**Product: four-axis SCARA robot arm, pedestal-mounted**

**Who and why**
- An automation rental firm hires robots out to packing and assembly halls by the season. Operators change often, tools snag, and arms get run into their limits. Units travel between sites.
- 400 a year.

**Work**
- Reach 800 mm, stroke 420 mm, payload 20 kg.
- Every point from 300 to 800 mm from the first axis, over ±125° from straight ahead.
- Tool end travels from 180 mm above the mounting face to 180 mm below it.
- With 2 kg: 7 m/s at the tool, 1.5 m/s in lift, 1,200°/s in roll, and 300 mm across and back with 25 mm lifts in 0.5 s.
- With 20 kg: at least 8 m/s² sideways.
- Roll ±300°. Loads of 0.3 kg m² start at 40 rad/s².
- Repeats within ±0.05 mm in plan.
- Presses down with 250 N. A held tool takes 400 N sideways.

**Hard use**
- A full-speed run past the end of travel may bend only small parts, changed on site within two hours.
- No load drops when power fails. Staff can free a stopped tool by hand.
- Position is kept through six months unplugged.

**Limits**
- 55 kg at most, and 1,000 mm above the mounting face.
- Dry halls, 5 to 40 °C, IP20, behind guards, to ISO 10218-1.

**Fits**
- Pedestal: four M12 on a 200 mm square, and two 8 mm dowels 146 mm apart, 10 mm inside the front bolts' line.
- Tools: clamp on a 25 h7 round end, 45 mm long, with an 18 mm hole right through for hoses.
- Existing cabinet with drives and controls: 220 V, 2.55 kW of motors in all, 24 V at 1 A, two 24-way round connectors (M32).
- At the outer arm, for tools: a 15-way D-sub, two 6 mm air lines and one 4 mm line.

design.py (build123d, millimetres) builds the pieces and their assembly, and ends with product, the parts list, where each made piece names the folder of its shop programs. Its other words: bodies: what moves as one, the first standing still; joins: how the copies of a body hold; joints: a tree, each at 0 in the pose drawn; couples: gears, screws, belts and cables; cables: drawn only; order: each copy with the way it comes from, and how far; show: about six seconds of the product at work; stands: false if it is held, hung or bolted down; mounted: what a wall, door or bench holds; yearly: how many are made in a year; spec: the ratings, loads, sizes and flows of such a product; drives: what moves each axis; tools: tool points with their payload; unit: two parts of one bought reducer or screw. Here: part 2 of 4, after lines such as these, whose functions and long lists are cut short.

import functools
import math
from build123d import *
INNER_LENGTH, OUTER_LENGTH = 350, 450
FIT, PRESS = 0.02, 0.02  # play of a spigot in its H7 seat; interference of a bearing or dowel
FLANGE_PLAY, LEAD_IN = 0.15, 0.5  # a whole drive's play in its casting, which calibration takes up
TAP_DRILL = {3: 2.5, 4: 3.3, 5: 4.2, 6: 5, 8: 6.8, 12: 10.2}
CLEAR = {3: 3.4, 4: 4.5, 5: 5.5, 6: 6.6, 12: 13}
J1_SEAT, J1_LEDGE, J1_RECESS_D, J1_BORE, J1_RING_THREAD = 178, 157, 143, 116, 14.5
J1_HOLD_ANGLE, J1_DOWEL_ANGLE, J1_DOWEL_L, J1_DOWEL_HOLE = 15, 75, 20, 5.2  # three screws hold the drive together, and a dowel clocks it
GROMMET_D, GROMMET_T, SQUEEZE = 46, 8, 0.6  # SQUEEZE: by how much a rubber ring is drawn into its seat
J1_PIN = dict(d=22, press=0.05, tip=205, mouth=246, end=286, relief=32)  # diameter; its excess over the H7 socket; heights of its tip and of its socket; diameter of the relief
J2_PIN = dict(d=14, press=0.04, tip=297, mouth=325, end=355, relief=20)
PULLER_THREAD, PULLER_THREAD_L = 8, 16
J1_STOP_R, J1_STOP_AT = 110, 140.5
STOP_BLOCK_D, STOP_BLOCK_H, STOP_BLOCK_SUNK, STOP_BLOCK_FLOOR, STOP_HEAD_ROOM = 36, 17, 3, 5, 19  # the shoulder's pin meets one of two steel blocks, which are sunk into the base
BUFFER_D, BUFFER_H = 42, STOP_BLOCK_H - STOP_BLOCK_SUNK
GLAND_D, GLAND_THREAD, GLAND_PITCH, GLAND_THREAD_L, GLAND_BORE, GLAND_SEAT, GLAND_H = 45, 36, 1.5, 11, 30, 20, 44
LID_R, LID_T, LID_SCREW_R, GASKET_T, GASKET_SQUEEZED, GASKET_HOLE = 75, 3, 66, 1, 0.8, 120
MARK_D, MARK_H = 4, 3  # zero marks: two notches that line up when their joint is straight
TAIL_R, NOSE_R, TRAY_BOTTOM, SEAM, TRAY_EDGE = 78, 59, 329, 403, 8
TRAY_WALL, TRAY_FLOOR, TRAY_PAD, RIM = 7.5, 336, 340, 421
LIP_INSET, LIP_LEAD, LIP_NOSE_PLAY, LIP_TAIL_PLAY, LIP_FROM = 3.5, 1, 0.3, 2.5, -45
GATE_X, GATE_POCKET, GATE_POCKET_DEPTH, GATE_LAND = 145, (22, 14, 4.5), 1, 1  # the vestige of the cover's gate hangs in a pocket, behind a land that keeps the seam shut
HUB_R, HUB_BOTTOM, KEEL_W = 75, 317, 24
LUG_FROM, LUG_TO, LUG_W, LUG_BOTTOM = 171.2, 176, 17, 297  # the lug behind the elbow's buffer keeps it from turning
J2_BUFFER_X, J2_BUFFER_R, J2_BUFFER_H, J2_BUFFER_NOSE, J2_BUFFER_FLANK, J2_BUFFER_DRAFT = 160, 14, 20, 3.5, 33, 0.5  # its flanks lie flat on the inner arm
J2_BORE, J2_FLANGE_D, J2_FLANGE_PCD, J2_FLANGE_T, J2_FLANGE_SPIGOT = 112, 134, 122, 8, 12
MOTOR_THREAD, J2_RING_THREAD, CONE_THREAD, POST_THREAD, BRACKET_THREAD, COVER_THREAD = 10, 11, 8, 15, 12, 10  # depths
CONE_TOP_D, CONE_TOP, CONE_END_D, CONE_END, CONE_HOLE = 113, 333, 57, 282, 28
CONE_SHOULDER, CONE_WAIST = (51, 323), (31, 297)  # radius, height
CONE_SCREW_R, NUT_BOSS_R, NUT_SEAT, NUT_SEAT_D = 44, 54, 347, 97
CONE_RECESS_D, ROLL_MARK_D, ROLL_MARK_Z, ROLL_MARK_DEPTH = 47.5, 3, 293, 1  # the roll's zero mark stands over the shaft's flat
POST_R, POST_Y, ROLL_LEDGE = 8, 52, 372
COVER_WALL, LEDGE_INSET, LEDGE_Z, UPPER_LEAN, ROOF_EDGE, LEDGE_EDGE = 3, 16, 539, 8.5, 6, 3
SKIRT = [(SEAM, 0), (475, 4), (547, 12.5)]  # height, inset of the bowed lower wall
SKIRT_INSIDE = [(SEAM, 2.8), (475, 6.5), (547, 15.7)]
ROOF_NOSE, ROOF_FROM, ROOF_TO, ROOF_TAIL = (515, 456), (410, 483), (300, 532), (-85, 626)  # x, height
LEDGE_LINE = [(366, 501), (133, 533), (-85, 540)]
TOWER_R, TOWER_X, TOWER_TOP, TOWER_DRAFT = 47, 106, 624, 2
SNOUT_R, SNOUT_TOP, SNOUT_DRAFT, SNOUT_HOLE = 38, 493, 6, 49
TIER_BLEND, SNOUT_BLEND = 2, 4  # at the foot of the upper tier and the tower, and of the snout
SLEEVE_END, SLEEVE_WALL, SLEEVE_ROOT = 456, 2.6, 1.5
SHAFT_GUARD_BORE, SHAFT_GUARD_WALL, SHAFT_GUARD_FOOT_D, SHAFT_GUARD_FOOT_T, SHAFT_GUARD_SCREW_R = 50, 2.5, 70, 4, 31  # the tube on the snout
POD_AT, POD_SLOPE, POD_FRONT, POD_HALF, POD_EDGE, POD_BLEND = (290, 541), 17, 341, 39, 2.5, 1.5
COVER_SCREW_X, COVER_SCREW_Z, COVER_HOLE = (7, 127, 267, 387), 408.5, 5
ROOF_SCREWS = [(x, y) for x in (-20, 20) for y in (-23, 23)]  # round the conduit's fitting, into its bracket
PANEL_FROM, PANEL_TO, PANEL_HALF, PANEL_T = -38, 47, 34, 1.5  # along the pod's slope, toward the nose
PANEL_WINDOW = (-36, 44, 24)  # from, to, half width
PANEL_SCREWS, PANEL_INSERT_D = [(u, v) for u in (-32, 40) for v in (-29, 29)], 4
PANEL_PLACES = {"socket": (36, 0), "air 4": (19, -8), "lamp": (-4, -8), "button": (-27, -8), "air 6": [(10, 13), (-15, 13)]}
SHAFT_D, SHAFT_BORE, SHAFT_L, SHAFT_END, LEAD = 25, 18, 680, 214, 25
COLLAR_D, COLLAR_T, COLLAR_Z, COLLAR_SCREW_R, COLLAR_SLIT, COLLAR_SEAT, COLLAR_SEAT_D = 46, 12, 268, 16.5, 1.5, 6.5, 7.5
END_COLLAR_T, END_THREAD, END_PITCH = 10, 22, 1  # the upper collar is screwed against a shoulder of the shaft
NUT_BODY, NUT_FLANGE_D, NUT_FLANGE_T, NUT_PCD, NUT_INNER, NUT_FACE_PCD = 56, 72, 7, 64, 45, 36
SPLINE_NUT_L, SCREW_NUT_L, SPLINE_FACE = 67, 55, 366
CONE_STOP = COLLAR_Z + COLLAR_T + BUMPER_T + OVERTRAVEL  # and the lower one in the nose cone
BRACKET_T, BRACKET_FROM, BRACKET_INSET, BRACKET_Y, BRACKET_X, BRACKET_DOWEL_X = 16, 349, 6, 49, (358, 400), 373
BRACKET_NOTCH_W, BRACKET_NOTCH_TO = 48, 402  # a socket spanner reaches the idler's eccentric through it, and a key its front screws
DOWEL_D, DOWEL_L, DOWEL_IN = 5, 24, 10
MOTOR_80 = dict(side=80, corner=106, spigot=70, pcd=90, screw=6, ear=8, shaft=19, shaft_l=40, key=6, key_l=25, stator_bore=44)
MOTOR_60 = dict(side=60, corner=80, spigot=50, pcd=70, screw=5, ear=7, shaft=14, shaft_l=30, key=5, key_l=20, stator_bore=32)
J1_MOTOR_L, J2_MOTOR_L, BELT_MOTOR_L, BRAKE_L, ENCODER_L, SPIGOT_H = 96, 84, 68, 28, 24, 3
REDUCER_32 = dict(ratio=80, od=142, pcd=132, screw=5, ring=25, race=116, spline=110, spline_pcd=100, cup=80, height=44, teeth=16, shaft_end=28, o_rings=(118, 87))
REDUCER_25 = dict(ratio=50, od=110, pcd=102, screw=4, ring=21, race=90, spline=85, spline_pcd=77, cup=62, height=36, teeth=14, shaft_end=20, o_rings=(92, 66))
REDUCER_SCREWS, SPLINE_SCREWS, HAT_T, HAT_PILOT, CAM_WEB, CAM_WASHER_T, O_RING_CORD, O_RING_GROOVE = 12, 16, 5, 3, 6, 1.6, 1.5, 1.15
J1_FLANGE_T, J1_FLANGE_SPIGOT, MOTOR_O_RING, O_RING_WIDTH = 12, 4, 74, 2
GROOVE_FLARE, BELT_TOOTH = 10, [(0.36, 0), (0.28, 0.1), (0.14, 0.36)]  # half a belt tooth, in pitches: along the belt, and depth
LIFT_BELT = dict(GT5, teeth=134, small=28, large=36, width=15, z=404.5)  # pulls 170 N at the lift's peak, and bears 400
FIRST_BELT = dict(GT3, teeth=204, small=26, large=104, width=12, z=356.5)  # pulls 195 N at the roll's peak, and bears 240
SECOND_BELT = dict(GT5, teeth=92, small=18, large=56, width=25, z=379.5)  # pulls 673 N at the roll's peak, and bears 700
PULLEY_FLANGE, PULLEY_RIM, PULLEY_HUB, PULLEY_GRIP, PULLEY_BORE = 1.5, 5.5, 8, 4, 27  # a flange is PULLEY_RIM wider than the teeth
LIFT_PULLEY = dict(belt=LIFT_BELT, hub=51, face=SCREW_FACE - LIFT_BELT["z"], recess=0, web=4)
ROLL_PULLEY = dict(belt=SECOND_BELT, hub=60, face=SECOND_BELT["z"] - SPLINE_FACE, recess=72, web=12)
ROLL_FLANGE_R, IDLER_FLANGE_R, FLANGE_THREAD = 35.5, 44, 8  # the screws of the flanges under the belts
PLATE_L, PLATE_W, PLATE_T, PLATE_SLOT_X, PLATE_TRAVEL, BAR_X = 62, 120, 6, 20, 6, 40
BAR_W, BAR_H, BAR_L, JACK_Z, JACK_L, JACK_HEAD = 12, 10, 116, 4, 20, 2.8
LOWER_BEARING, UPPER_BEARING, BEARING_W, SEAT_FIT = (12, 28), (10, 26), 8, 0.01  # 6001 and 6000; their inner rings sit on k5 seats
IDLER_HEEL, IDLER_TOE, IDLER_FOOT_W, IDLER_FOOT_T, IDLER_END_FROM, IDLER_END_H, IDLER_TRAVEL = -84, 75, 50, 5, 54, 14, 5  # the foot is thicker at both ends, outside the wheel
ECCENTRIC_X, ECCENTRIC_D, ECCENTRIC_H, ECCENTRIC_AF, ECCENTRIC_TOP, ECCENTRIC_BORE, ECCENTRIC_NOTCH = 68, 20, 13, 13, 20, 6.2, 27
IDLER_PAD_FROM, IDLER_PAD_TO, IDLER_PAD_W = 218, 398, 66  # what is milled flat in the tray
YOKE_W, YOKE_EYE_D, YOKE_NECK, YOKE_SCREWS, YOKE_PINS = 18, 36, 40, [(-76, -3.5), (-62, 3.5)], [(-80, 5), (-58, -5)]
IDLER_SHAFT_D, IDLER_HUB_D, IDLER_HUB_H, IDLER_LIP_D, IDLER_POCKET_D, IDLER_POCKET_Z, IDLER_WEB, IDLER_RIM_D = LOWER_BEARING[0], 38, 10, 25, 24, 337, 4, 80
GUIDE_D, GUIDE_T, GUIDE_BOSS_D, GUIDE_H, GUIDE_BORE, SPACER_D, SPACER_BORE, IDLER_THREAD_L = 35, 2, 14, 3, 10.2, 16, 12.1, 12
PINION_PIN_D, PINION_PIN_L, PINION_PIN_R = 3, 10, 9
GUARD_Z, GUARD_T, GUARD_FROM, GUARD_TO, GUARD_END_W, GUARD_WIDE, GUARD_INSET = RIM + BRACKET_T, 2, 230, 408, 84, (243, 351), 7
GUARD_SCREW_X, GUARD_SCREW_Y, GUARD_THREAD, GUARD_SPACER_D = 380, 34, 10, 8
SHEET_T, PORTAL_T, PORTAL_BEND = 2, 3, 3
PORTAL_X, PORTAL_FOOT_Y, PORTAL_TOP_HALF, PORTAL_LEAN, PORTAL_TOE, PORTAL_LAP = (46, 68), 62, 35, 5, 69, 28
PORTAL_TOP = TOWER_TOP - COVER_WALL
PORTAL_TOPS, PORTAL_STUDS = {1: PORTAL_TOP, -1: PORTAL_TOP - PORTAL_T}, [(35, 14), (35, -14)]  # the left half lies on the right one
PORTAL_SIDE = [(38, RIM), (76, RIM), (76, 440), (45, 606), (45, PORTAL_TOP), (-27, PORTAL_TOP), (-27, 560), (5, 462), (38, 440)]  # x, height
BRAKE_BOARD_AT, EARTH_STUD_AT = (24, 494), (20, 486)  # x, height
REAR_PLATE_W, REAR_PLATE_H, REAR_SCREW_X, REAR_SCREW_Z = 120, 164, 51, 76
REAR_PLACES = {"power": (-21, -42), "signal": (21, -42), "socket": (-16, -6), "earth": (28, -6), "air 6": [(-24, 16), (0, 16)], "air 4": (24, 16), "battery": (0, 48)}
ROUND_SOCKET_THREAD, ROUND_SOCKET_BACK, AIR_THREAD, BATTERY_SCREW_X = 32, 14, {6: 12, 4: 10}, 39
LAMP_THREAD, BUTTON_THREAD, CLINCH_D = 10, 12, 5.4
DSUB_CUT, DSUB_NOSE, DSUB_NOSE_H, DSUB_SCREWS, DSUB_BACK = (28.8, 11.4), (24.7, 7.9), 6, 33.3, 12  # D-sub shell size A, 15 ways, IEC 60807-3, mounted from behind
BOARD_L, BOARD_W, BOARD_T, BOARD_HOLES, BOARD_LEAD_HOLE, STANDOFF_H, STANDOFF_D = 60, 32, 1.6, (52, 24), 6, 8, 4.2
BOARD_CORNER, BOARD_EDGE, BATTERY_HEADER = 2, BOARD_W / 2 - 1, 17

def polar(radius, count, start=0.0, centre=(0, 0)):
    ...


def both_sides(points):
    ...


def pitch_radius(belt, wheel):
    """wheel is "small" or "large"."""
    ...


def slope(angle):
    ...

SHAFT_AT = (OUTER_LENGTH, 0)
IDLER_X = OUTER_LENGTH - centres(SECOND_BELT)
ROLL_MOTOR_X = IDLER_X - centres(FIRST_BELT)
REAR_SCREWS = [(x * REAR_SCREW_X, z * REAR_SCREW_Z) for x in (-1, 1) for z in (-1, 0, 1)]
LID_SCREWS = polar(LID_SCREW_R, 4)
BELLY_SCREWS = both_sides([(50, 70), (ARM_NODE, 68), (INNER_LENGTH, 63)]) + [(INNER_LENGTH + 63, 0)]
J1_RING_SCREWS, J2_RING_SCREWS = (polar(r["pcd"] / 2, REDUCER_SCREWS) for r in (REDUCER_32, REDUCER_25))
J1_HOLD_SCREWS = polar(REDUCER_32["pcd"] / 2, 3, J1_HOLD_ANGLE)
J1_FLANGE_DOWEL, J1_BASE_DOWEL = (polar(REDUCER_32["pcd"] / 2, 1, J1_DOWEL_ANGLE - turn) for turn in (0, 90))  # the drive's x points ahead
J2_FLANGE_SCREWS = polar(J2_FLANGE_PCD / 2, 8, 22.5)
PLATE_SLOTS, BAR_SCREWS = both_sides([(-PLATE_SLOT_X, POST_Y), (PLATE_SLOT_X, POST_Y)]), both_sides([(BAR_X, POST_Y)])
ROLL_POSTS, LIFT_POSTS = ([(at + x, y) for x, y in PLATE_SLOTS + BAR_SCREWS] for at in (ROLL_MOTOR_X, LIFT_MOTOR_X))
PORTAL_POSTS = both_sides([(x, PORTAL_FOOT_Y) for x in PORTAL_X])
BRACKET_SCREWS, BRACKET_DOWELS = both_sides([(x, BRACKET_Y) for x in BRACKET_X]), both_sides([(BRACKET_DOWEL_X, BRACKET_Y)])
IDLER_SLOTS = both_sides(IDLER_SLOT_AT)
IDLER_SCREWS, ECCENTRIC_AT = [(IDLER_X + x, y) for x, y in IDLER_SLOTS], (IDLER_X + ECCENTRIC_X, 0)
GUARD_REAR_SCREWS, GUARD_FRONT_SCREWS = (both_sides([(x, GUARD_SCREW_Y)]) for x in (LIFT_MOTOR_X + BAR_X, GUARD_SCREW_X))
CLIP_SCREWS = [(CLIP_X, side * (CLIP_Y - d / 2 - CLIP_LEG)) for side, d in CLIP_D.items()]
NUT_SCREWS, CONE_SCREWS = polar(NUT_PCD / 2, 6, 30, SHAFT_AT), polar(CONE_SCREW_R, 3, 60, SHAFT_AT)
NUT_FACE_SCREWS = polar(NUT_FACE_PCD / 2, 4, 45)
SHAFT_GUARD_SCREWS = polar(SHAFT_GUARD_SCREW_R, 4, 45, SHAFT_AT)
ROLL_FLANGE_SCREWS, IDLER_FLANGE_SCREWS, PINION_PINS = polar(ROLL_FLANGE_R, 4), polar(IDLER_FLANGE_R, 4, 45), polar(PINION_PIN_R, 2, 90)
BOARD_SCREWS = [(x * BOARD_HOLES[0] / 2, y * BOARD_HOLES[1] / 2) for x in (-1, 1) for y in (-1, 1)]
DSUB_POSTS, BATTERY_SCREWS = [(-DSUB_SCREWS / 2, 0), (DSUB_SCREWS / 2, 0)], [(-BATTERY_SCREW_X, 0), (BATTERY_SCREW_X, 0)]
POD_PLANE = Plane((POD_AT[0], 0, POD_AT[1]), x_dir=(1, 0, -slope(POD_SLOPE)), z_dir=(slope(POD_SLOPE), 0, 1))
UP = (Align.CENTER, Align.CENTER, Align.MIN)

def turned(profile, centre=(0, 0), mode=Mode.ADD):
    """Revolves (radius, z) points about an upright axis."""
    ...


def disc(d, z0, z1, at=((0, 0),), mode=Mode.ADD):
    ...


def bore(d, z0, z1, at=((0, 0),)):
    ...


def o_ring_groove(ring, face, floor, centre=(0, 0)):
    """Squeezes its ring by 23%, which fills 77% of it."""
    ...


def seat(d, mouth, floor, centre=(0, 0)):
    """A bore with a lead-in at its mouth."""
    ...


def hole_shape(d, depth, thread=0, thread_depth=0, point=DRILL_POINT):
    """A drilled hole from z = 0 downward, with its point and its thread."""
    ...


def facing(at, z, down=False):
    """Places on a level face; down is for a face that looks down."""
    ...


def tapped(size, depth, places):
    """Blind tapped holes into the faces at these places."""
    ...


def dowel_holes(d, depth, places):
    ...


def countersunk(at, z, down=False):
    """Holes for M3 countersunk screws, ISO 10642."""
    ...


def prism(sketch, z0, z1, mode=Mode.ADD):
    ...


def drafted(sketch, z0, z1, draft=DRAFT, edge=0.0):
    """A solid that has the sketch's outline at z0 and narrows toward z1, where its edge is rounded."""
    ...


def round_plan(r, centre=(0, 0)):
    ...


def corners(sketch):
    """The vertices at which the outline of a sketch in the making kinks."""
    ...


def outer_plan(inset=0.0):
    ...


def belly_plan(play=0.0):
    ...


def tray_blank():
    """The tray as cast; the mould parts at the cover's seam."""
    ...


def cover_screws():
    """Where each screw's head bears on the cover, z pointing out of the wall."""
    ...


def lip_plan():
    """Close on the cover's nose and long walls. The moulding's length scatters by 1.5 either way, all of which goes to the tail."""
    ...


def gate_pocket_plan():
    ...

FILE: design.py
def make_tray():
    with BuildPart() as rebate:
        prism(outer_plan(-5), SEAM, RIM)
        prism(lip_plan(), SEAM, RIM - LIP_LEAD, Mode.SUBTRACT)
        add(drafted(lip_plan(), RIM - LIP_LEAD, RIM, 45), mode=Mode.SUBTRACT)
        with Locations((LIP_FROM, 0, SEAM)):
            Box(TAIL_R, 2 * TAIL_R, RIM - SEAM, align=(Align.MAX, Align.CENTER, Align.MIN))
    with BuildPart() as tray:
        add(tray_blank())
        # rim, and the lip that the cover goes over, which is open at the tail
        bore(1200, RIM, RIM + 10)
        add(rebate.part, mode=Mode.SUBTRACT)
        prism(gate_pocket_plan(), SEAM - GATE_POCKET_DEPTH, RIM, Mode.SUBTRACT)
        tapped(4, COVER_THREAD, [place * Pos(0, 0, -COVER_WALL) for place in cover_screws()])
        # elbow drive
        bore(J2_FLANGE_D + 1, TRAY_PAD, TRAY_PAD + 10)
        seat(J2_BORE, TRAY_PAD, HUB_BOTTOM)
        bore(5, HUB_BOTTOM, TRAY_PAD, J2_FLANGE_SCREWS)
        bore(MARK_D, HUB_BOTTOM, HUB_BOTTOM + MARK_H + 1, both_sides([(0, HUB_R - 0.5)]))
        with Locations((LUG_FROM, 0, HUB_BOTTOM)):
            Box(BUFFER_D, BUFFER_D, BUFFER_D, align=(Align.MAX, Align.CENTER, Align.MAX), mode=Mode.SUBTRACT)
        bore(J2_PIN["relief"], HUB_BOTTOM, J2_PIN["mouth"], [(J2_BUFFER_X, 0)])
        seat(J2_PIN["d"], J2_PIN["mouth"], J2_PIN["end"], (J2_BUFFER_X, 0))
        # belt motors, conduit bracket and idler
        with BuildSketch(Plane.XY.offset(ROLL_LEDGE)):
            with Locations(*both_sides([(ROLL_MOTOR_X + (BAR_X - PLATE_SLOT_X - POST_R) / 2, POST_Y - 1)])):
                SlotCenterToCenter(BAR_X + PLATE_SLOT_X + POST_R, 20)
        extrude(amount=RIM - ROLL_LEDGE, mode=Mode.SUBTRACT)
        tapped(6, POST_THREAD, facing(ROLL_POSTS, ROLL_LEDGE) + facing(LIFT_POSTS + PORTAL_POSTS, RIM))
        with BuildSketch(Plane.XY.offset(TRAY_PAD)):  # the idler's pad, which ends in a flat on the nut's boss
            with Locations((IDLER_PAD_FROM, 0)):
                RectangleRounded(IDLER_PAD_TO - IDLER_PAD_FROM, IDLER_PAD_W, 10, align=(Align.MIN, Align.CENTER))
        extrude(amount=20, mode=Mode.SUBTRACT)
        bore(IDLER_POCKET_D, IDLER_POCKET_Z, TRAY_PAD, [(IDLER_X, 0)])
        bore(5, TRAY_BOTTOM - 1, TRAY_PAD, IDLER_SCREWS)
        bore(6, TRAY_BOTTOM - 1, TRAY_PAD, [ECCENTRIC_AT])
        # spline nut, nose cone and the ball nut's bracket
        bore(NUT_SEAT_D, NUT_SEAT, NUT_SEAT + 10, [SHAFT_AT])
        seat(NUT_BODY, NUT_SEAT, CONE_TOP, SHAFT_AT)
        bore(CONE_TOP_D + 1, TRAY_BOTTOM - 1, CONE_TOP, [SHAFT_AT])
        bore(4, TRAY_BOTTOM, NUT_SEAT, NUT_SCREWS)
        bore(CLEAR[4], TRAY_BOTTOM, NUT_SEAT, CONE_SCREWS)
        tapped(5, BRACKET_THREAD, facing(BRACKET_SCREWS, RIM))
        dowel_holes(DOWEL_D - PRESS, DOWEL_IN + 2, facing(BRACKET_DOWELS, RIM))
    return tray.part


def elbow_buffer_plan():
    """Round its pin, with a nose toward the elbow and a flat back toward the lug."""
    flank = math.radians(J2_BUFFER_FLANK)
    apex, touch = (-J2_BUFFER_R / math.sin(flank), 0), (-J2_BUFFER_R * math.sin(flank), J2_BUFFER_R * math.cos(flank))
    with BuildSketch() as plan:
        Circle(J2_BUFFER_R)
        Polygon(apex, *both_sides([touch])[::-1], align=None)
        fillet(plan.vertices().sort_by(Axis.X)[0], J2_BUFFER_NOSE)
        with Locations((LUG_FROM - J2_BUFFER_X - 0.2, 0)):
            Rectangle(BUFFER_D, BUFFER_D, align=(Align.MIN, Align.CENTER), mode=Mode.SUBTRACT)
    return plan.sketch


def elbow_buffer_body():
    return drafted(elbow_buffer_plan(), 0, J2_BUFFER_H, J2_BUFFER_DRAFT, 1)[0]


def make_elbow_buffer():
    """90 Shore A, stretched over the stop's pin."""
    with BuildPart() as buffer:
        add(elbow_buffer_body())
        bore(J2_PIN["d"] - SQUEEZE, 0, J2_BUFFER_H)
    return buffer.part


# ================================================================ outer arm: cover
def under(drop, ledge):
    """All that lies under the roof, or under the roof's front part and the ledge."""
    nose, low, high, tail = (Vector(x, z - drop) for x, z in (ROOF_NOSE, ROOF_FROM, ROOF_TO, ROOF_TAIL))
    with BuildSketch(Plane.XZ) as side:
        with BuildLine():
            if ledge:
                start, middle, tail = (Vector(x, z - drop) for x, z in LEDGE_LINE)
                knee = low + (high - low) * ((start.Y - low.Y) / (high.Y - low.Y))
                TangentArc(low, nose, tangent=low - high)
                Line(low, knee)
                ThreePointArc(knee, middle, tail)
            else:
                dive = Vector(ROOF_FROM[0], low.Y - 1)  # the upper tier runs out inside the lower one
                Polyline(nose - Vector(0, 30), dive, high)
                TangentArc(high, tail, tangent=high - dive)
                nose = nose - Vector(0, 30)
            Polyline(nose, (nose.X, SEAM - 20), (tail.X, SEAM - 20), tail)
        make_face()
        if ledge:
            fillet([v for v in corners(side) if ROOF_TO[0] < v.X < ROOF_FROM[0]], 80 - drop)
    return extrude(side.sketch, amount=TAIL_R + 10, both=True, mode=Mode.PRIVATE)


def top_edges(solid):
    """The edges between the faces that look up and the walls."""
    tops = [f for f in solid.faces() if f.normal_at().Z > 0.7]
    edges = [e for f in tops for e in f.edges()]
    return [e for e in edges if sum(e.is_same(other) for other in edges) == 1]


def pod_foot(roof, block):
    """The blend between the panel's pod and the roof, which runs out under the pod's rounded edge."""
    with BuildPart() as foot:
        add(roof)
        add(block)
        fillet(foot.edges(Select.NEW), POD_BLEND)
        split(bisect_by=POD_PLANE.offset(-POD_EDGE), keep=Keep.BOTTOM)
    return foot.part


@functools.cache
def cover_body(wall=0):
    """The cover's outside, or with a wall the room under it."""
    skirt = [(z, inset) for z, inset in (SKIRT_INSIDE if wall else SKIRT)]
    with BuildPart() as lower:
        loft([Pos(0, 0, z) * outer_plan(inset) for z, inset in skirt])
        add(under(wall, True), mode=Mode.INTERSECT)
        fillet(top_edges(lower.part), 1 if wall else LEDGE_EDGE)
    start = ROOF_FROM[1] + 2 - wall
    with BuildPart() as upper:
        add(drafted(outer_plan(LEDGE_INSET + wall - (LEDGE_Z - start) * slope(UPPER_LEAN)), start, TOWER_TOP + 10, UPPER_LEAN))
        add(under(wall, False), mode=Mode.INTERSECT)
        with Locations((ROOF_FROM[0] - 25, 0, 0)):
            Box(200, 200, 2000, align=(Align.MIN, Align.CENTER, Align.CENTER), mode=Mode.SUBTRACT)
        fillet([e for e in top_edges(upper.part) if e.center().X < ROOF_FROM[0] - 26], 1.5 if wall else ROOF_EDGE)
    rise = TOWER_TOP - LEDGE_Z - 20
    with BuildSketch() as tower:
        with Locations((TOWER_X / 2, 0)):
            SlotCenterToCenter(TOWER_X, 2 * (TOWER_R - wall + rise * slope(TOWER_DRAFT)))
    with BuildSketch() as pod_plan:
        with Locations((POD_FRONT + 1.5 - wall, 0)):
            RectangleRounded(130, 2 * (POD_HALF + 2 - wall), 9 - wall, align=(Align.MAX, Align.CENTER))
    pod_block = drafted(pod_plan.sketch, POD_AT[1] - 41, POD_AT[1] + 40, 3)
    with BuildPart() as pod:
        add(pod_block)
        split(bisect_by=POD_PLANE.offset(-wall), keep=Keep.BOTTOM)
        fillet(top_edges(pod.part), 0.6 if wall else POD_EDGE)
    with BuildPart() as body:
        add(lower.part)
        for tier in (upper.part, drafted(tower.sketch, TOWER_TOP - rise, TOWER_TOP - wall, TOWER_DRAFT, 1 if wall else 3)):
            add(tier)
            if not wall:
                fillet([e for e in body.edges(Select.NEW) if e.bounding_box().size.X > 1], TIER_BLEND)
        add(drafted(round_plan(SNOUT_R - wall + 50 * slope(SNOUT_DRAFT), SHAFT_AT), SNOUT_TOP - 50, SNOUT_TOP - wall, SNOUT_DRAFT, 1 if wall else 4))
        add(pod.part)
        fillet(body.edges().filter_by(lambda e: e.is_closed).sort_by(Axis.Z)[0], SNOUT_BLEND + wall)
        if not wall:
            add(pod_foot(upper.part, pod_block))
    return body.part


def snout_sleeve(wall=0.0):
    """The well in which the upper collar comes down to the ball nut; its wall keeps fingers from the belts"""
    return drafted(round_plan(SNOUT_HOLE / 2 + wall, SHAFT_AT), SNOUT_TOP, SLEEVE_END, 1)


def cover_windows():
    """The openings that the mould's core forms: for the conduit and the user panel."""
    u0, u1, half = PANEL_WINDOW
    x0, x1 = (POD_PLANE.from_local_coords((u, 0)).X for u in (u0, u1))
    with BuildSketch() as plan:
        with Locations(((x0 + x1) / 2, 0)):
            RectangleRounded(x1 - x0 + 1, 2 * half + 1, 3)
    window = drafted(plan.sketch, POD_AT[1] - 25, POD_AT[1] + 25, 1)[0].split(POD_PLANE, Keep.BOTTOM)
    return [window, *drafted(round_plan(GLAND_D / 2 + 0.7), TOWER_TOP - 6, TOWER_TOP, 2)]


@functools.cache
def cover_room():
    with BuildPart() as room:
        add(cover_body(COVER_WALL))
        add(snout_sleeve(SLEEVE_WALL), mode=Mode.SUBTRACT)
        fillet(room.edges().filter_by(lambda e: e.is_closed and e.center().Z > SNOUT_TOP - 2 * COVER_WALL).sort_by(SortBy.LENGTH)[0], SLEEVE_ROOT)
        add(cover_windows())
    return room.part


def make_cover():
    with BuildPart() as cover:
        add(cover_body())
        add(cover_room(), mode=Mode.SUBTRACT)
        add(snout_sleeve(), mode=Mode.SUBTRACT)
        with Locations(*cover_screws()):
            Cylinder(COVER_HOLE / 2, 4 * COVER_WALL, mode=Mode.SUBTRACT)
        bore(COVER_HOLE, PORTAL_TOP, TOWER_TOP, ROOF_SCREWS)
        with Locations(*[POD_PLANE.location * Pos(u, v) for u, v in PANEL_SCREWS]):
            Cylinder(PANEL_INSERT_D / 2, 4 * COVER_WALL, mode=Mode.SUBTRACT)
        bore(PANEL_INSERT_D, SNOUT_TOP - 2 * COVER_WALL, SNOUT_TOP, SHAFT_GUARD_SCREWS)
    return cover.part


def make_shaft_guard():
    """Keeps fingers from the ball nut and from the upper collar, up to the raised shaft's top. z = 0 is its seat on the snout."""
    inside, foot, height = SHAFT_GUARD_BORE / 2, SHAFT_GUARD_FOOT_D / 2, SHAFT_END + SHAFT_L - SNOUT_TOP
    outside = inside + SHAFT_GUARD_WALL
    with BuildPart() as guard:
        turned(chamfered([(inside, 0), (foot, 0), (foot, SHAFT_GUARD_FOOT_T), (outside, SHAFT_GUARD_FOOT_T), (outside, height), (inside, height)], (2, 4, 5)))
        bore(CLEAR[3], 0, SHAFT_GUARD_FOOT_T, polar(SHAFT_GUARD_SCREW_R, 4, 45))
    return guard.part


def panel_hole(thread):
    return thread + 0.2


def dsub_outline(length, width):
    """The D of a D-sub shell, lying along x."""
    lean, corner = 80, 2
    with BuildSketch() as outline:
        Trapezoid(length + 2 * corner * (1 / slope(lean / 2) - 1), width, lean)
        fillet(outline.vertices(), corner)
    return outline.sketch


def dsub_cutout(place):
    """The opening for a D-sub of shell size A, and its two screw holes."""
    with BuildSketch() as cutout:
        add(dsub_outline(*DSUB_CUT))
        with Locations(*DSUB_POSTS):
            Circle(1.6)
    return place * cutout.sketch


def holes_plan(holes):
    with BuildSketch() as plan:
        for d, places in holes:
            with Locations(*places):
                Circle(d / 2)
    return plan.sketch


def user_panel_plan():
    at = PANEL_PLACES
    with BuildSketch() as plan:
        with Locations(((PANEL_FROM + PANEL_TO) / 2, 0)):
            RectangleRounded(PANEL_TO - PANEL_FROM, 2 * PANEL_HALF, 4)
        add(dsub_cutout(Pos(*at["socket"]) * Rot(0, 0, 90)), mode=Mode.SUBTRACT)
        holes = [(CLEAR[3], PANEL_SCREWS), (panel_hole(AIR_THREAD[4]), [at["air 4"]]), (panel_hole(AIR_THREAD[6]), at["air 6"]),
                 (panel_hole(LAMP_THREAD), [at["lamp"]]), (panel_hole(BUTTON_THREAD), [at["button"]])]
        add(holes_plan(holes), mode=Mode.SUBTRACT)
    return plan.sketch


def make_user_panel():
    with BuildPart() as panel:
        prism(user_panel_plan(), 0, PANEL_T)
    return panel.part


# ================================================================ lids and plates
def rear_plate_plan():
    at = REAR_PLACES
    x, y = at["battery"]
    with BuildSketch() as plan:
        RectangleRounded(REAR_PLATE_W, REAR_PLATE_H, 5)
        add(dsub_cutout(Pos(*at["socket"])), mode=Mode.SUBTRACT)
        holes = [(CLEAR[4], REAR_SCREWS), (CLINCH_D, [(x + u, y + v) for u, v in BATTERY_SCREWS]), (4, [at["earth"]]),
                 (panel_hole(ROUND_SOCKET_THREAD), [at["power"], at["signal"]]), (panel_hole(AIR_THREAD[6]), at["air 6"]),
                 (panel_hole(AIR_THREAD[4]), [at["air 4"]]), (STANDOFF_D, [(x + u, y + v) for u, v in BOARD_SCREWS]), (BOARD_LEAD_HOLE, [(x, y)])]
        add(holes_plan(holes), mode=Mode.SUBTRACT)
    return plan.sketch


def make_rear_plate():
    with BuildPart() as plate:
        prism(rear_plate_plan(), 0, SHEET_T)
    return plate.part


def make_shoulder_lid():
    with BuildPart() as lid:
        disc(2 * LID_R, 0, LID_T)
        countersunk(LID_SCREWS, LID_T)
    return lid.part


def make_lid_gasket():
    with BuildPart() as gasket:
        disc(2 * LID_R, 0, GASKET_T)
        bore(GASKET_HOLE, 0, GASKET_T)
        bore(CLEAR[3], 0, GASKET_T, LID_SCREWS)
    return gasket.part


def belly_plate_plan():
    with BuildSketch() as plan:
        add(belly_plan(0.4))
        with Locations((J1_STOP_R / 2, 0)):  # a notch, so that the plate slides in past the stop's pin
            SlotCenterToCenter(J1_STOP_R, J1_PIN["relief"], mode=Mode.SUBTRACT)
        fillet(corners(plan), 3)
    return plan.sketch


def make_belly_plate():
    with BuildPart() as plate:
        prism(belly_plate_plan(), 0, LID_T)
        countersunk(BELLY_SCREWS, 0, True)
    return plate.part


def belt_guard_plan():
    """As wide as the cover lets it be, and narrower at its ends, between the screws of the tension bar and of the nut bracket."""
    with BuildSketch() as plan:
        add(outer_plan(GUARD_INSET))
        with Locations((GUARD_WIDE[0], 0)):
            Rectangle(GUARD_WIDE[1] - GUARD_WIDE[0], 2 * TAIL_R, align=(Align.MIN, Align.CENTER), mode=Mode.INTERSECT)
        with Locations((GUARD_FROM, 0)):
            Rectangle(GUARD_TO - GUARD_FROM, GUARD_END_W, align=(Align.MIN, Align.CENTER))
        fillet(corners(plan), 3)
        add(holes_plan([(CLEAR[4], GUARD_REAR_SCREWS + GUARD_FRONT_SCREWS), (CLINCH_D, CLIP_SCREWS)]), mode=Mode.SUBTRACT)
    return plan.sketch


def make_belt_guard():
    with BuildPart() as guard:
        prism(belt_guard_plan(), 0, GUARD_T)
    return guard.part


def portal_line(side):
    """The outer corners of the left (1) or right (-1) conduit bracket: toe, heel and shoulder; distance from the middle, and height."""
    return [(PORTAL_TOE, RIM + PORTAL_T), *[(PORTAL_TOP_HALF + (PORTAL_TOP - z) * slope(PORTAL_LEAN), z) for z in (RIM + PORTAL_T, PORTAL_TOPS[side])]]


def on_leg(at, side):
    """A place on the outer face of the left (1) or right (-1) conduit bracket; x runs up its leg."""
    (x, z), lean = at, math.radians(PORTAL_LEAN)
    y = PORTAL_TOP_HALF + (PORTAL_TOP - z) * slope(PORTAL_LEAN)
    return Plane((x, side * y, z), x_dir=(0, -side * math.sin(lean), math.cos(lean)), z_dir=(0, side * math.cos(lean), math.sin(lean))).location


def conduit_bracket(side):
    """One half of the portal that carries the conduit's fitting over the elbow motor."""
    toe, heel, shoulder = portal_line(side)
    step, top = PORTAL_T * slope(45 - PORTAL_LEAN / 2), PORTAL_TOPS[side]
    under_heel, under_shoulder = (heel[0] - step, RIM), (shoulder[0] - step, top - PORTAL_T)
    outline = [toe, heel, shoulder, (-PORTAL_LAP, top), (-PORTAL_LAP, top - PORTAL_T), under_shoulder, under_heel, (toe[0], RIM)]
    with BuildPart() as bracket:
        with BuildSketch(Plane.YZ) as section:
            Polygon(*[(side * y, z) for y, z in outline[::side]], align=None)
            for (y, z), radius in ((heel, PORTAL_BEND), (under_shoulder, PORTAL_BEND), (shoulder, PORTAL_BEND + PORTAL_T), (under_heel, PORTAL_BEND + PORTAL_T)):
                fillet([v for v in section.vertices() if math.dist((v.X, v.Y), (side * y, z)) < 0.01], radius)
        extrude(amount=100, both=True)
        with BuildSketch(Plane.XZ):
            Polygon(*PORTAL_SIDE, align=None)
        extrude(amount=100, both=True, mode=Mode.INTERSECT)
        bore(panel_hole(GLAND_THREAD), top - PORTAL_T, top)
        bore(4 if side > 0 else CLEAR[4], top - PORTAL_T, top, PORTAL_STUDS + ROOF_SCREWS)
        bore(CLEAR[6], RIM, RIM + PORTAL_T, PORTAL_POSTS)
        with Locations(*[on_leg(BRAKE_BOARD_AT, 1) * Pos(u, v) for u, v in BOARD_SCREWS] if side > 0 else [on_leg(EARTH_STUD_AT, -1)]):
            Cylinder(STANDOFF_D / 2 if side > 0 else 2, 4 * PORTAL_T, mode=Mode.SUBTRACT)
    return bracket.part


def make_left_conduit_bracket():
    return conduit_bracket(1)


def make_right_conduit_bracket():
    return conduit_bracket(-1)


def board_plan(lead_hole):
    with BuildSketch() as plan:
        RectangleRounded(BOARD_L, BOARD_W, BOARD_CORNER)
        add(holes_plan([(3.2, BOARD_SCREWS)] + [(BOARD_LEAD_HOLE, [(0, 0)])] * lead_hole), mode=Mode.SUBTRACT)
    return plan.sketch


def make_battery_board():
    with BuildPart() as board:
        prism(board_plan(True), 0, BOARD_T)
    return board.part


def make_brake_board():
    with BuildPart() as board:
        prism(board_plan(False), 0, BOARD_T)
    return board.part


# ================================================================ motor flanges
def motor_screws(motor):
    return polar(motor["pcd"] / 2, 4, 45)


def chamfered(points, at):
    """A profile with a lead-in at the corners of these numbers."""
    out = []
    for k, point in enumerate(points):
        for other in (points[k - 1], points[(k + 1) % len(points)]) if k in at else (None,):
            f = LEAD_IN / math.dist(point, other) if other else 0
            out.append(tuple(p + (o - p) * f for p, o in zip(point, other or point)))
    return out

def shoulder_flange_profile():
    """z = 0 is the motor's face; the rim that centres in the base reaches below it."""
    hole, rim, pilot = MOTOR_80["spigot"] / 2, (J1_BORE - FLANGE_PLAY) / 2, (REDUCER_32["race"] - FIT) / 2
    top, outside, clear = J1_FLANGE_T + HAT_PILOT, REDUCER_32["od"] / 2, MOTOR_80["corner"] / 2 + 1
    return chamfered([(hole, 0), (clear, 0), (clear, -J1_FLANGE_SPIGOT), (rim, -J1_FLANGE_SPIGOT), (rim, 0), (outside, 0),
                      (outside, J1_FLANGE_T), (pilot, J1_FLANGE_T), (pilot, top), (hole, top)], (0, 3, 5, 6, 8, 9))


def make_shoulder_flange():
    with BuildPart() as flange:
        turned(shoulder_flange_profile())
        bore(CLEAR[5], 0, J1_FLANGE_T, J1_RING_SCREWS)
        bore(4, 0, J1_FLANGE_T, J1_HOLD_SCREWS)  # longer screws in these jack the drive out of the base
        bore(J1_DOWEL_HOLE, 0, J1_FLANGE_T, J1_FLANGE_DOWEL)
        tapped(MOTOR_80["screw"], MOTOR_THREAD, facing(motor_screws(MOTOR_80), 0, True))
        o_ring_groove(MOTOR_O_RING, 0, O_RING_GROOVE)
    return flange.part


def elbow_flange_profile():
    """z = 0 is the reducer's face."""
    hole, spigot, pilot = MOTOR_80["spigot"] / 2, (J2_BORE - FLANGE_PLAY) / 2, (REDUCER_25["race"] - FIT) / 2
    top, outside = J2_FLANGE_SPIGOT + J2_FLANGE_T, J2_FLANGE_D / 2
    return chamfered([(hole, -HAT_PILOT), (pilot, -HAT_PILOT), (pilot, 0), (spigot, 0), (spigot, J2_FLANGE_SPIGOT), (outside, J2_FLANGE_SPIGOT), (outside, top), (hole, top)], (0, 1, 3, 5, 6, 7))


def make_elbow_flange():
    top = J2_FLANGE_SPIGOT + J2_FLANGE_T
    with BuildPart() as flange:
        turned(elbow_flange_profile())
        bore(CLEAR[5], J2_FLANGE_SPIGOT, top, J2_FLANGE_SCREWS)
        tapped(MOTOR_80["screw"], MOTOR_THREAD, facing(motor_screws(MOTOR_80), top))
        o_ring_groove(MOTOR_O_RING, top, top - O_RING_GROOVE)
        tapped(REDUCER_25["screw"], J2_RING_THREAD, facing(J2_RING_SCREWS, 0, True))
    return flange.part


# ================================================================ nose of the outer arm
def cone_flare():
    """The nose cone's outside, from its top edge to its end face; radius and height."""
    top, end = CONE_TOP_D / 2, CONE_END_D / 2
    with BuildLine() as flare:
        Line((top, CONE_TOP), (top, CONE_TOP - 2))
        shoulder = TangentArc((top, CONE_TOP - 2), CONE_SHOULDER, tangent=(0, -1))
        TangentArc(CONE_SHOULDER, CONE_WAIST, tangent=shoulder % 1)
        Line(CONE_WAIST, (end, CONE_END + 2))
        RadiusArc((end, CONE_END + 2), (end - 2, CONE_END), 2.2)
    return flare.edges()


def cone_inside():
    pilot, room, hole = NUT_BODY / 2 + 0.03, NUT_INNER / 2 + 1.5, CONE_HOLE / 2
    floor = SPLINE_FACE - SPLINE_NUT_L - 3
    return [(pilot + LEAD_IN, CONE_TOP), (pilot, CONE_TOP - LEAD_IN), (pilot, floor + 15), (room, floor + 15), (room, floor), (hole, floor),
            (hole, CONE_STOP), (CONE_RECESS_D / 2, CONE_STOP), (CONE_RECESS_D / 2, CONE_END)]


def roll_mark():
    """On the cone's waist, z pointing out of it."""
    (r1, z1), r0, z0 = CONE_WAIST, CONE_END_D / 2, CONE_END + 2
    return Pos(0, -r0 - (r1 - r0) * (ROLL_MARK_Z - z0) / (z1 - z0), ROLL_MARK_Z) * Rot(90, 0, 0)


def make_nose_cone():
    inside = cone_inside()
    with BuildPart() as cone:
        with BuildSketch(Plane.XZ):
            with BuildLine():
                add(cone_flare())
                Polyline((CONE_TOP_D / 2, CONE_TOP), *inside, (CONE_END_D / 2 - 2, CONE_END))
            make_face()
        revolve(axis=Axis.Z)
        tapped(4, CONE_THREAD, facing([(x - OUTER_LENGTH, y) for x, y in CONE_SCREWS], CONE_TOP))
        add(roll_mark() * Pos(0, 0, 1) * hole_shape(ROLL_MARK_D, ROLL_MARK_DEPTH + 1, point=118), mode=Mode.SUBTRACT)
    return cone.part


def nut_bracket_plan():
    with BuildSketch() as plan:
        add(outer_plan(BRACKET_INSET))
        with Locations((BRACKET_FROM, 0)):
            Rectangle(200, 200, align=(Align.MIN, Align.CENTER), mode=Mode.INTERSECT)
        with Locations((BRACKET_NOTCH_TO, 0)):
            RectangleRounded(100, BRACKET_NOTCH_W, 10, align=(Align.MAX, Align.CENTER), mode=Mode.SUBTRACT)
        fillet(corners(plan), 6)
    return plan.sketch


def make_nut_bracket():
    with BuildPart() as bracket:
        prism(nut_bracket_plan(), 0, BRACKET_T)
        seat(NUT_BODY, BRACKET_T, 0, SHAFT_AT)
        bore(4, 0, BRACKET_T, NUT_SCREWS)
        bore(CLEAR[5], 0, BRACKET_T, BRACKET_SCREWS)
        bore(DOWEL_D + FIT, 0, BRACKET_T, BRACKET_DOWELS)
        tapped(4, GUARD_THREAD, facing(GUARD_FRONT_SCREWS, BRACKET_T))
    return bracket.part


def collar_profile(hole, thickness):
    return chamfered([(hole / 2, 0), (COLLAR_D / 2, 0), (COLLAR_D / 2, thickness), (hole / 2, thickness)], range(4))


def clamp_collar(hole, thickness):
    with BuildPart() as collar:
        turned(collar_profile(hole, thickness))
        Box(COLLAR_D, COLLAR_SLIT, 3 * thickness, align=(Align.MIN, Align.CENTER, Align.CENTER), mode=Mode.SUBTRACT)
        with Locations(Pos(COLLAR_SCREW_R, 0, thickness / 2) * Rot(-90, 0, 0)):
            Cylinder(2, COLLAR_D, mode=Mode.SUBTRACT)
            Cylinder(CLEAR[4] / 2, COLLAR_D, align=UP, mode=Mode.SUBTRACT)
            with Locations((0, 0, COLLAR_SEAT)):
                Cylinder(COLLAR_SEAT_D / 2, COLLAR_D, align=UP, mode=Mode.SUBTRACT)
    return collar.part


def make_stop_collar():
    return clamp_collar(SHAFT_D + FIT, COLLAR_T)


def make_end_collar():
    """Its thread carries a load that falls; the clamp screw only locks it."""
    return clamp_collar(END_THREAD, END_COLLAR_T)


# ================================================================ hard stops
def stop_block_profile():
    r, head, hole = (STOP_BLOCK_D - FLANGE_PLAY) / 2, STOP_HEAD_ROOM / 2, CLEAR[12] / 2
    return chamfered([(hole, 0), (r, 0), (r, STOP_BLOCK_H), (head, STOP_BLOCK_H), (head, STOP_BLOCK_FLOOR), (hole, STOP_BLOCK_FLOOR)], (1, 2))


def make_stop_block():
    """Its seat in the base takes the pin's 26 kN, and its screw only the tilting: 27 kN, where the thread bears 47."""
    with BuildPart() as block:
        turned(stop_block_profile())
    return block.part


def stop_pin_profile(pin):
    """z = 0 is its tip."""
    r, length = (pin["d"] + pin["press"]) / 2, pin["end"] - pin["tip"]
    return chamfered([(0, 0), (r, 0), (r, length), (0, length)], (1, 2))


def make_shoulder_stop_pin():
    """Pressed to the floor of a blind socket, which its bore vents; a puller screws into its tip."""
    with BuildPart() as pin:
        turned(stop_pin_profile(J1_PIN))
        bore(TAP_DRILL[PULLER_THREAD], 0, J1_PIN["end"] - J1_PIN["tip"])
        bore(PULLER_THREAD, 0, PULLER_THREAD_L)
    return pin.part


def make_elbow_stop_pin():
    """Pressed in flush with its boss, and driven out from there."""
    with BuildPart() as pin:
        turned(stop_pin_profile(J2_PIN))
    return pin.part


# ================================================================ belt drives
def tip_radius(belt, wheel):
    return pitch_radius(belt, wheel) - belt["land"]


def face_width(belt):
    return belt["width"] + 2


def flange_d(belt, wheel):
    return round(2 * tip_radius(belt, wheel) + PULLEY_RIM)


def toothed(belt, wheel):
    """The section of GT pulley bar, with a groove on +x."""
    tip, root, flare = tip_radius(belt, wheel), belt["root"], math.radians(GROOVE_FLARE)
    low = Vector(-root * math.sin(flare), root * math.cos(flare))
    high = low + Vector(math.cos(flare), math.sin(flare)) * belt["depth"]
    with BuildSketch() as groove:
        with BuildLine():
            ThreePointArc(low, (-root, 0), (low.X, -low.Y))
            Polyline((low.X, -low.Y), (high.X, -high.Y), high, low)
        make_face()
    with BuildSketch() as first:
        Circle(tip)
        with Locations((tip - belt["depth"] + root, 0)):
            add(groove.sketch, mode=Mode.SUBTRACT)
        fillet(corners(first), belt["tip"])
    step, mouth = 360 / belt[wheel], [Vector(v) for v in first.vertices().sort_by(Axis.Y)]
    with BuildLine() as tooth:
        add(first.edges().sort_by(SortBy.LENGTH)[:-1])
        RadiusArc(mouth[-1], mouth[0].rotate(Axis.Z, step), -tip)
    with BuildSketch() as section:
        with BuildLine():
            add([edge.rotate(Axis.Z, k * step) for k in range(belt[wheel]) for edge in tooth.edges()])
        make_face()
    return section.sketch


def nut_pulley(pulley):
    """A pulley on a nut's end face; z = 0 is the belt's middle, and the hub looks up toward the nut."""
    half = face_width(pulley["belt"]) / 2
    with BuildPart() as wheel:
        prism(toothed(pulley["belt"], "large"), -half, half)
        disc(pulley["hub"], half, half + PULLEY_GRIP)
        seat(NUT_INNER, half + PULLEY_GRIP, pulley["face"])
        if pulley["recess"]:
            bore(pulley["recess"], -half, pulley["face"] - pulley["web"])
        bore(PULLEY_BORE, -half, half)
        bore(CLEAR[5], -half, pulley["face"], NUT_FACE_SCREWS)
    return wheel.part


def make_lift_pulley():
    return nut_pulley(LIFT_PULLEY)


def make_roll_pulley():
    with BuildPart() as pulley:
        add(nut_pulley(ROLL_PULLEY))
        tapped(3, FLANGE_THREAD, facing(ROLL_FLANGE_SCREWS, face_width(SECOND_BELT) / 2))
    return pulley.part


IDLER_PULLEY_Z, PINION_Z = (belt["z"] - face_width(belt) / 2 for belt in (FIRST_BELT, SECOND_BELT))
IDLER_PULLEY_H, IDLER_TOP = PINION_Z - IDLER_PULLEY_Z, PINION_Z + face_width(SECOND_BELT)
SPACER_T = IDLER_PULLEY_Z + face_width(FIRST_BELT) - IDLER_WEB - TRAY_PAD - BEARING_W
UPPER_BEARING_Z, YOKE_FOOT = IDLER_TOP + GUIDE_H, TRAY_PAD + IDLER_END_H
YOKE_H = UPPER_BEARING_Z + BEARING_W - YOKE_FOOT
IDLER_SHAFT_L = UPPER_BEARING_Z + BEARING_W - TRAY_PAD - 0.5  # short of the upper bearing's top, so that its screw clamps the stack


def make_idler_pulley():
    """The large wheel of the first roll stage. Its boss is the pinion's lower flange, and keeps the second belt off its face."""
    wheel = face_width(FIRST_BELT)
    with BuildPart() as pulley:
        prism(toothed(FIRST_BELT, "large"), 0, wheel)
        disc(GUIDE_D, wheel, IDLER_PULLEY_H)
        bore(IDLER_RIM_D, 0, wheel - IDLER_WEB)
        seat(IDLER_SHAFT_D, wheel - IDLER_WEB, IDLER_PULLEY_H)
        bore(PINION_PIN_D - PRESS, 0, IDLER_PULLEY_H, PINION_PINS)
        tapped(3, FLANGE_THREAD, facing(IDLER_FLANGE_SCREWS, 0, True))
    return pulley.part


def make_idler_pinion():
    """The small wheel of the second roll stage, which two pins drive."""
    with BuildPart() as pinion:
        prism(toothed(SECOND_BELT, "small"), 0, face_width(SECOND_BELT))
        seat(IDLER_SHAFT_D, 0, face_width(SECOND_BELT))
        dowel_holes(PINION_PIN_D + FIT, PINION_PIN_L / 2 + 2, facing(PINION_PINS, 0, True))
    return pinion.part


# The shafts stand upright, so each large pulley has a flange under its belt: the belt, the bore, and the screws' size and places.
FLANGES = {"lift": (LIFT_BELT, PULLEY_BORE, 5, NUT_FACE_SCREWS), "roll": (SECOND_BELT, ROLL_PULLEY["hub"] + 0.4, 3, ROLL_FLANGE_SCREWS),
           "idler": (FIRST_BELT, IDLER_RIM_D, 3, IDLER_FLANGE_SCREWS)}


def pulley_flange_plan(pulley):
    belt, hole, size, screws = FLANGES[pulley]
    with BuildSketch() as plan:
        Circle(flange_d(belt, "large") / 2)
        add(holes_plan([(hole, [(0, 0)]), (CLEAR[size], screws)]), mode=Mode.SUBTRACT)
    return plan.sketch


def pulley_flange(pulley):
    with BuildPart() as flange:
        prism(pulley_flange_plan(pulley), 0, PULLEY_FLANGE)
    return flange.part


def make_lift_pulley_flange():
    return pulley_flange("lift")


def make_roll_pulley_flange():
    return pulley_flange("roll")


def make_idler_pulley_flange():
    return pulley_flange("idler")


def idler_foot_plan():
    """The eccentric bears on the floor of the notch in its toe."""
    with BuildSketch() as plan:
        with Locations((IDLER_HEEL, 0)):
            Rectangle(IDLER_TOE - IDLER_HEEL, IDLER_FOOT_W, align=(Align.MIN, Align.CENTER))
        with Locations((ECCENTRIC_X - ECCENTRIC_D / 2, 0)):
            RectangleRounded(3 * ECCENTRIC_D, ECCENTRIC_NOTCH, 7, align=(Align.MIN, Align.CENTER), mode=Mode.SUBTRACT)
        fillet(corners(plan), 2)
    return plan.sketch


def make_idler_housing():
    """The lower bearing's outer ring is shut in between the lip and the tray's pad. The yoke stands on its heel."""
    with BuildPart() as housing:
        with BuildSketch():
            add(idler_foot_plan())
            with Locations(*IDLER_SLOTS):
                SlotCenterToCenter(IDLER_TRAVEL, CLEAR[5], mode=Mode.SUBTRACT)
        extrude(amount=IDLER_END_H)
        with Locations((0, 0, IDLER_FOOT_T)):
            Box(2 * IDLER_END_FROM, IDLER_FOOT_W, IDLER_END_H, align=UP, mode=Mode.SUBTRACT)
        disc(IDLER_HUB_D, 0, IDLER_HUB_H)
        seat(LOWER_BEARING[1] - PRESS, 0, BEARING_W)
        bore(IDLER_LIP_D, 0, IDLER_HUB_H)
        bore(5, 0, IDLER_END_H, YOKE_SCREWS)
        dowel_holes(PINION_PIN_D - PRESS, PINION_PIN_L / 2 + 2, facing(YOKE_PINS, IDLER_END_H))
    return housing.part


def yoke_plan():
    with BuildSketch() as plan:
        with Locations((IDLER_HEEL, 0)):
            RectangleRounded(-IDLER_HEEL, YOKE_W, 2, align=(Align.MIN, Align.CENTER))
        Circle(YOKE_EYE_D / 2)
        fillet(corners(plan), YOKE_NECK)
    return plan.sketch


def make_idler_yoke():
    """Reaches over the wheel, between the lift belt's strands, to the upper bearing, whose outer ring floats in its eye."""
    with BuildPart() as yoke:
        prism(yoke_plan(), 0, YOKE_H)
        with Locations((-IDLER_END_FROM, 0)):
            Box(2 * IDLER_END_FROM, 2 * YOKE_EYE_D, YOKE_H - BEARING_W, align=(Align.MIN, Align.CENTER, Align.MIN), mode=Mode.SUBTRACT)
        seat(UPPER_BEARING[1], YOKE_H - BEARING_W, YOKE_H)
        bore(CLEAR[5], 0, YOKE_H, YOKE_SCREWS)
        dowel_holes(PINION_PIN_D + FIT, PINION_PIN_L / 2 + 2, facing(YOKE_PINS, 0, True))
    return yoke.part


def eccentric_head_plan():
    with BuildSketch() as plan:
        RegularPolygon(ECCENTRIC_AF / 2, 6, major_radius=False)
    return plan.sketch


def make_idler_eccentric():
    """Half a turn about its screw pushes the idler back through its whole travel; 5 N m on its hexagon gives the second belt its pull."""
    with BuildPart() as eccentric:
        disc(ECCENTRIC_D, 0, ECCENTRIC_H, [(0, IDLER_TRAVEL / 2)])
        prism(eccentric_head_plan(), ECCENTRIC_H, ECCENTRIC_TOP)
        bore(ECCENTRIC_BORE, 0, ECCENTRIC_TOP)
    return eccentric.part


def idler_shaft_profile():
    """From its head up: the lower bearing's seat, the slip fit of wheel and pinion, and the upper bearing's seat."""
    lower, middle, upper = (IDLER_SHAFT_D + SEAT_FIT) / 2, (IDLER_SHAFT_D - SEAT_FIT) / 2, (UPPER_BEARING[0] + SEAT_FIT) / 2
    step = IDLER_TOP - TRAY_PAD - 0.5
    return chamfered([(0, -GUIDE_T), (SPACER_D / 2, -GUIDE_T), (SPACER_D / 2, 0), (lower, 0), (lower, BEARING_W), (middle, BEARING_W + 1), (middle, step), (upper, step),
                      (upper, IDLER_SHAFT_L), (0, IDLER_SHAFT_L)], (1, 6, 8))


def make_idler_shaft():
    with BuildPart() as shaft:
        turned(idler_shaft_profile())
        tapped(5, IDLER_THREAD_L, facing([(0, 0)], IDLER_SHAFT_L))
    return shaft.part


def make_idler_spacer():
    with BuildPart() as spacer:
        disc(SPACER_D, 0, SPACER_T)
        bore(SPACER_BORE, 0, SPACER_T)
    return spacer.part


def make_belt_guide():
    """The pinion's upper flange; its boss bears on the upper bearing's inner ring."""
    with BuildPart() as guide:
        disc(GUIDE_D, 0, GUIDE_T)
        disc(GUIDE_BOSS_D, 0, GUIDE_H)
        bore(GUIDE_BORE, 0, GUIDE_H)
    return guide.part


def motor_plate_plan():
    with BuildSketch() as plan:
        RectangleRounded(PLATE_L, PLATE_W, 3)
        with Locations(*PLATE_SLOTS):
            SlotCenterToCenter(PLATE_TRAVEL, CLEAR[6], mode=Mode.SUBTRACT)
    return plan.sketch


def make_motor_plate():
    with BuildPart() as plate:
        prism(motor_plate_plan(), 0, PLATE_T)
        seat(MOTOR_60["spigot"], PLATE_T, 0)
        bore(MOTOR_60["screw"], 0, PLATE_T, motor_screws(MOTOR_60))
    return plate.part


def make_tension_bar():
    with BuildPart() as bar:
        Box(BAR_W, BAR_L, BAR_H, align=UP)
        bore(CLEAR[6], 0, BAR_H, both_sides([(0, POST_Y)]))
        bore(4, 0, BAR_H, both_sides([(0, GUARD_SCREW_Y)]))  # the lift's bar carries the belt guard
        with Locations(Pos(0, 0, JACK_Z) * Rot(0, 90, 0)):
            Cylinder(2, BAR_W, mode=Mode.SUBTRACT)
    return bar.part


# ================================================================ bought: servo motors
# A motor's mounting face is z = 0, its shaft points down, and its sockets look toward -x.
SOCKET_Y, SOCKET_BACK, SOCKET, PLUG, PLUG_NOSE = 11, 14, (6, 12, 14), (12, 16, 20), 6


def motor_section(motor, ears):
    half, r = motor["side"] / 2, motor["screw"] + 0.5
    with BuildSketch() as section:
        Rectangle(2 * half, 2 * half)
        Circle(motor["corner"] / 2, mode=Mode.INTERSECT)
        for x, y in motor_screws(motor):
            with Locations((x, y) if ears else (x + math.copysign(15 - r, x), y + math.copysign(15 - r, y))):
                Circle(CLEAR[motor["screw"]] / 2, mode=Mode.SUBTRACT) if ears else RectangleRounded(30, 30, r, mode=Mode.SUBTRACT)
    return section.sketch


def plug_places(motor, length):
    """The power plug and the encoder plug."""
    return [Pos(-motor["side"] / 2, side * SOCKET_Y, length - SOCKET_BACK) for side in (1, -1)]


def make_motor_stator(motor, length):
    with BuildPart() as stator:
        prism(motor_section(motor, True), 0, motor["ear"])
        prism(motor_section(motor, False), motor["ear"], length)
        disc(motor["spigot"] - FIT, -SPIGOT_H, 0)
        bore(motor["stator_bore"], 14, length - 12)
        bore(motor["shaft"] + 0.06, -SPIGOT_H, length)
        with Locations(*plug_places(motor, length)):  # two keyed sockets, each with a catch
            Box(*SOCKET, align=(Align.MAX, Align.CENTER, Align.CENTER))
            with Locations((-SOCKET[0] + 1, 0, 0)):
                Box(2, 4, SOCKET[2] + 1)
            with Locations((0, SOCKET[1] / 2, 3)):
                Box(SOCKET[0], 1.6, 2, align=(Align.MAX, Align.CENTER, Align.CENTER))
    return stator.part


def key_place(motor):
    """The middle of the key's underside; the key lies along the shaft, on its +x side."""
    return Pos(motor["shaft"] / 2 - motor["key"] * 0.6, 0, 3 + motor["key_l"] / 2 - motor["shaft_l"]) * Rot(0, 90, 0)


def make_motor_rotor(motor, length, brake=0):
    r, drum, end = motor["shaft"] / 2, motor["stator_bore"] / 2 - 0.5, -motor["shaft_l"]
    with BuildPart() as rotor:
        turned([(0, end), (r - 0.5, end), (r, end + 0.5), (r, 14.1), (drum, 14.1), (drum, length - 12.1), (r, length - 12.1), (r, length + brake - 0.5),
                (4, length + brake - 0.5), (4, length + brake + 10), (0, length + brake + 10)])
        with BuildSketch(Plane(key_place(motor))):
            SlotOverall(motor["key_l"], motor["key"])
        extrude(amount=motor["key"], mode=Mode.SUBTRACT)
        if not brake:
            bore(6, end, end + 16)
    return rotor.part


def make_motor_brake():
    with BuildPart() as brake:
        prism(motor_section(MOTOR_60, False), 0, BRAKE_L)
        bore(MOTOR_60["shaft"] + 0.2, 0, BRAKE_L)
        with Locations(Pos(0, MOTOR_60["side"] / 2, BRAKE_L / 2) * Rot(-90, 0, 0)):  # grommet of the coil's leads
            Cylinder(3.5, 3, align=UP)
    return brake.part


def make_motor_encoder(motor):
    with BuildPart() as encoder:
        disc(motor["side"] - 12, 0, ENCODER_L)
        fillet(encoder.edges().sort_by(Axis.Z)[-1], 4)
        bore(8.2, 0, 12)
    return encoder.part


def make_motor_plug():
    with BuildPart() as plug:
        Box(*PLUG, align=(Align.MAX, Align.CENTER, Align.CENTER))
        disc(9, PLUG[2] / 2, PLUG[2] / 2 + PLUG_NOSE, [(-PLUG[0] / 2 - 1, 0)])
        Box(SOCKET[0] + 0.1, SOCKET[1] + 0.1, SOCKET[2] + 0.1, align=(Align.MAX, Align.CENTER, Align.CENTER), mode=Mode.SUBTRACT)
        with Locations((-SOCKET[0] + 1, 0, 0)):
            Box(2.1, 4.2, SOCKET[2] + 1.2, mode=Mode.SUBTRACT)
        with Locations((0, SOCKET[1] / 2, 3)):
            Box(SOCKET[0] + 0.1, 1.8, 2.2, align=(Align.MAX, Align.CENTER, Align.CENTER), mode=Mode.SUBTRACT)
    return plug.part


def make_key(motor):
    with BuildPart() as key:
        with BuildSketch():
            SlotOverall(motor["key_l"], motor["key"])
        extrude(amount=motor["key"])
    return key.part


def keyed_bore(motor, z0, z1):
    bore(motor["shaft"] + FIT, z0, z1)
    with Locations((0, 0, z0)):
        Box(motor["shaft"] / 2 + motor["key"] * 0.4 + 0.2, motor["key"] + FIT, z1 - z0, align=(Align.MIN, Align.CENTER, Align.MIN), mode=Mode.SUBTRACT)


# ================================================================ bought: strain wave reducers
# z = 0 is the face of the flexspline's flange; the circular spline is at the top.
def make_flexspline(unit, hold_screws=()):
    race, cup, top = unit["race"] / 2, unit["cup"] / 2, unit["height"] - 2
    with BuildPart() as hat:
        turned([(race, 0), (unit["od"] / 2, 0), (unit["od"] / 2, HAT_T), (cup, HAT_T), (cup, top), (cup - 1, top), (cup - 1, HAT_T - 1), (race, HAT_T - 1)])
        bore(CLEAR[unit["screw"]], 0, HAT_T, polar(unit["pcd"] / 2, REDUCER_SCREWS) + list(hold_screws))
        o_ring_groove(unit["o_rings"][0], 0, O_RING_GROOVE)
    return hat.part


def raceway(unit, play):
    """The V in which the crossed rollers run."""
    race, middle = unit["race"] / 2 - play, (HAT_T + unit["ring"]) / 2
    return [(race, middle - 2.5), (race + 2.5, middle), (race, middle + 2.5)]


def make_reducer_outer_ring(unit, hold_screws=()):
    race, outside = unit["race"] / 2, unit["od"] / 2
    with BuildPart() as ring:
        turned([(race, HAT_T), *raceway(unit, 0), (race, unit["ring"]), (outside, unit["ring"]), (outside, HAT_T)])
        bore(CLEAR[unit["screw"]], 0, unit["ring"], polar(unit["pcd"] / 2, REDUCER_SCREWS) + list(hold_screws))
    return ring.part


def make_reducer_inner_ring(unit):
    race, inside, top = unit["race"] / 2 - 0.04, unit["cup"] / 2 + 2, unit["height"] - unit["teeth"]
    with BuildPart() as ring:
        turned([(race, HAT_T + 1), *raceway(unit, 0.04), (race, top), (inside, top), (inside, HAT_T + 1)])
        bore(unit["screw"], top - 12, top, polar(unit["spline_pcd"] / 2, SPLINE_SCREWS))
    return ring.part
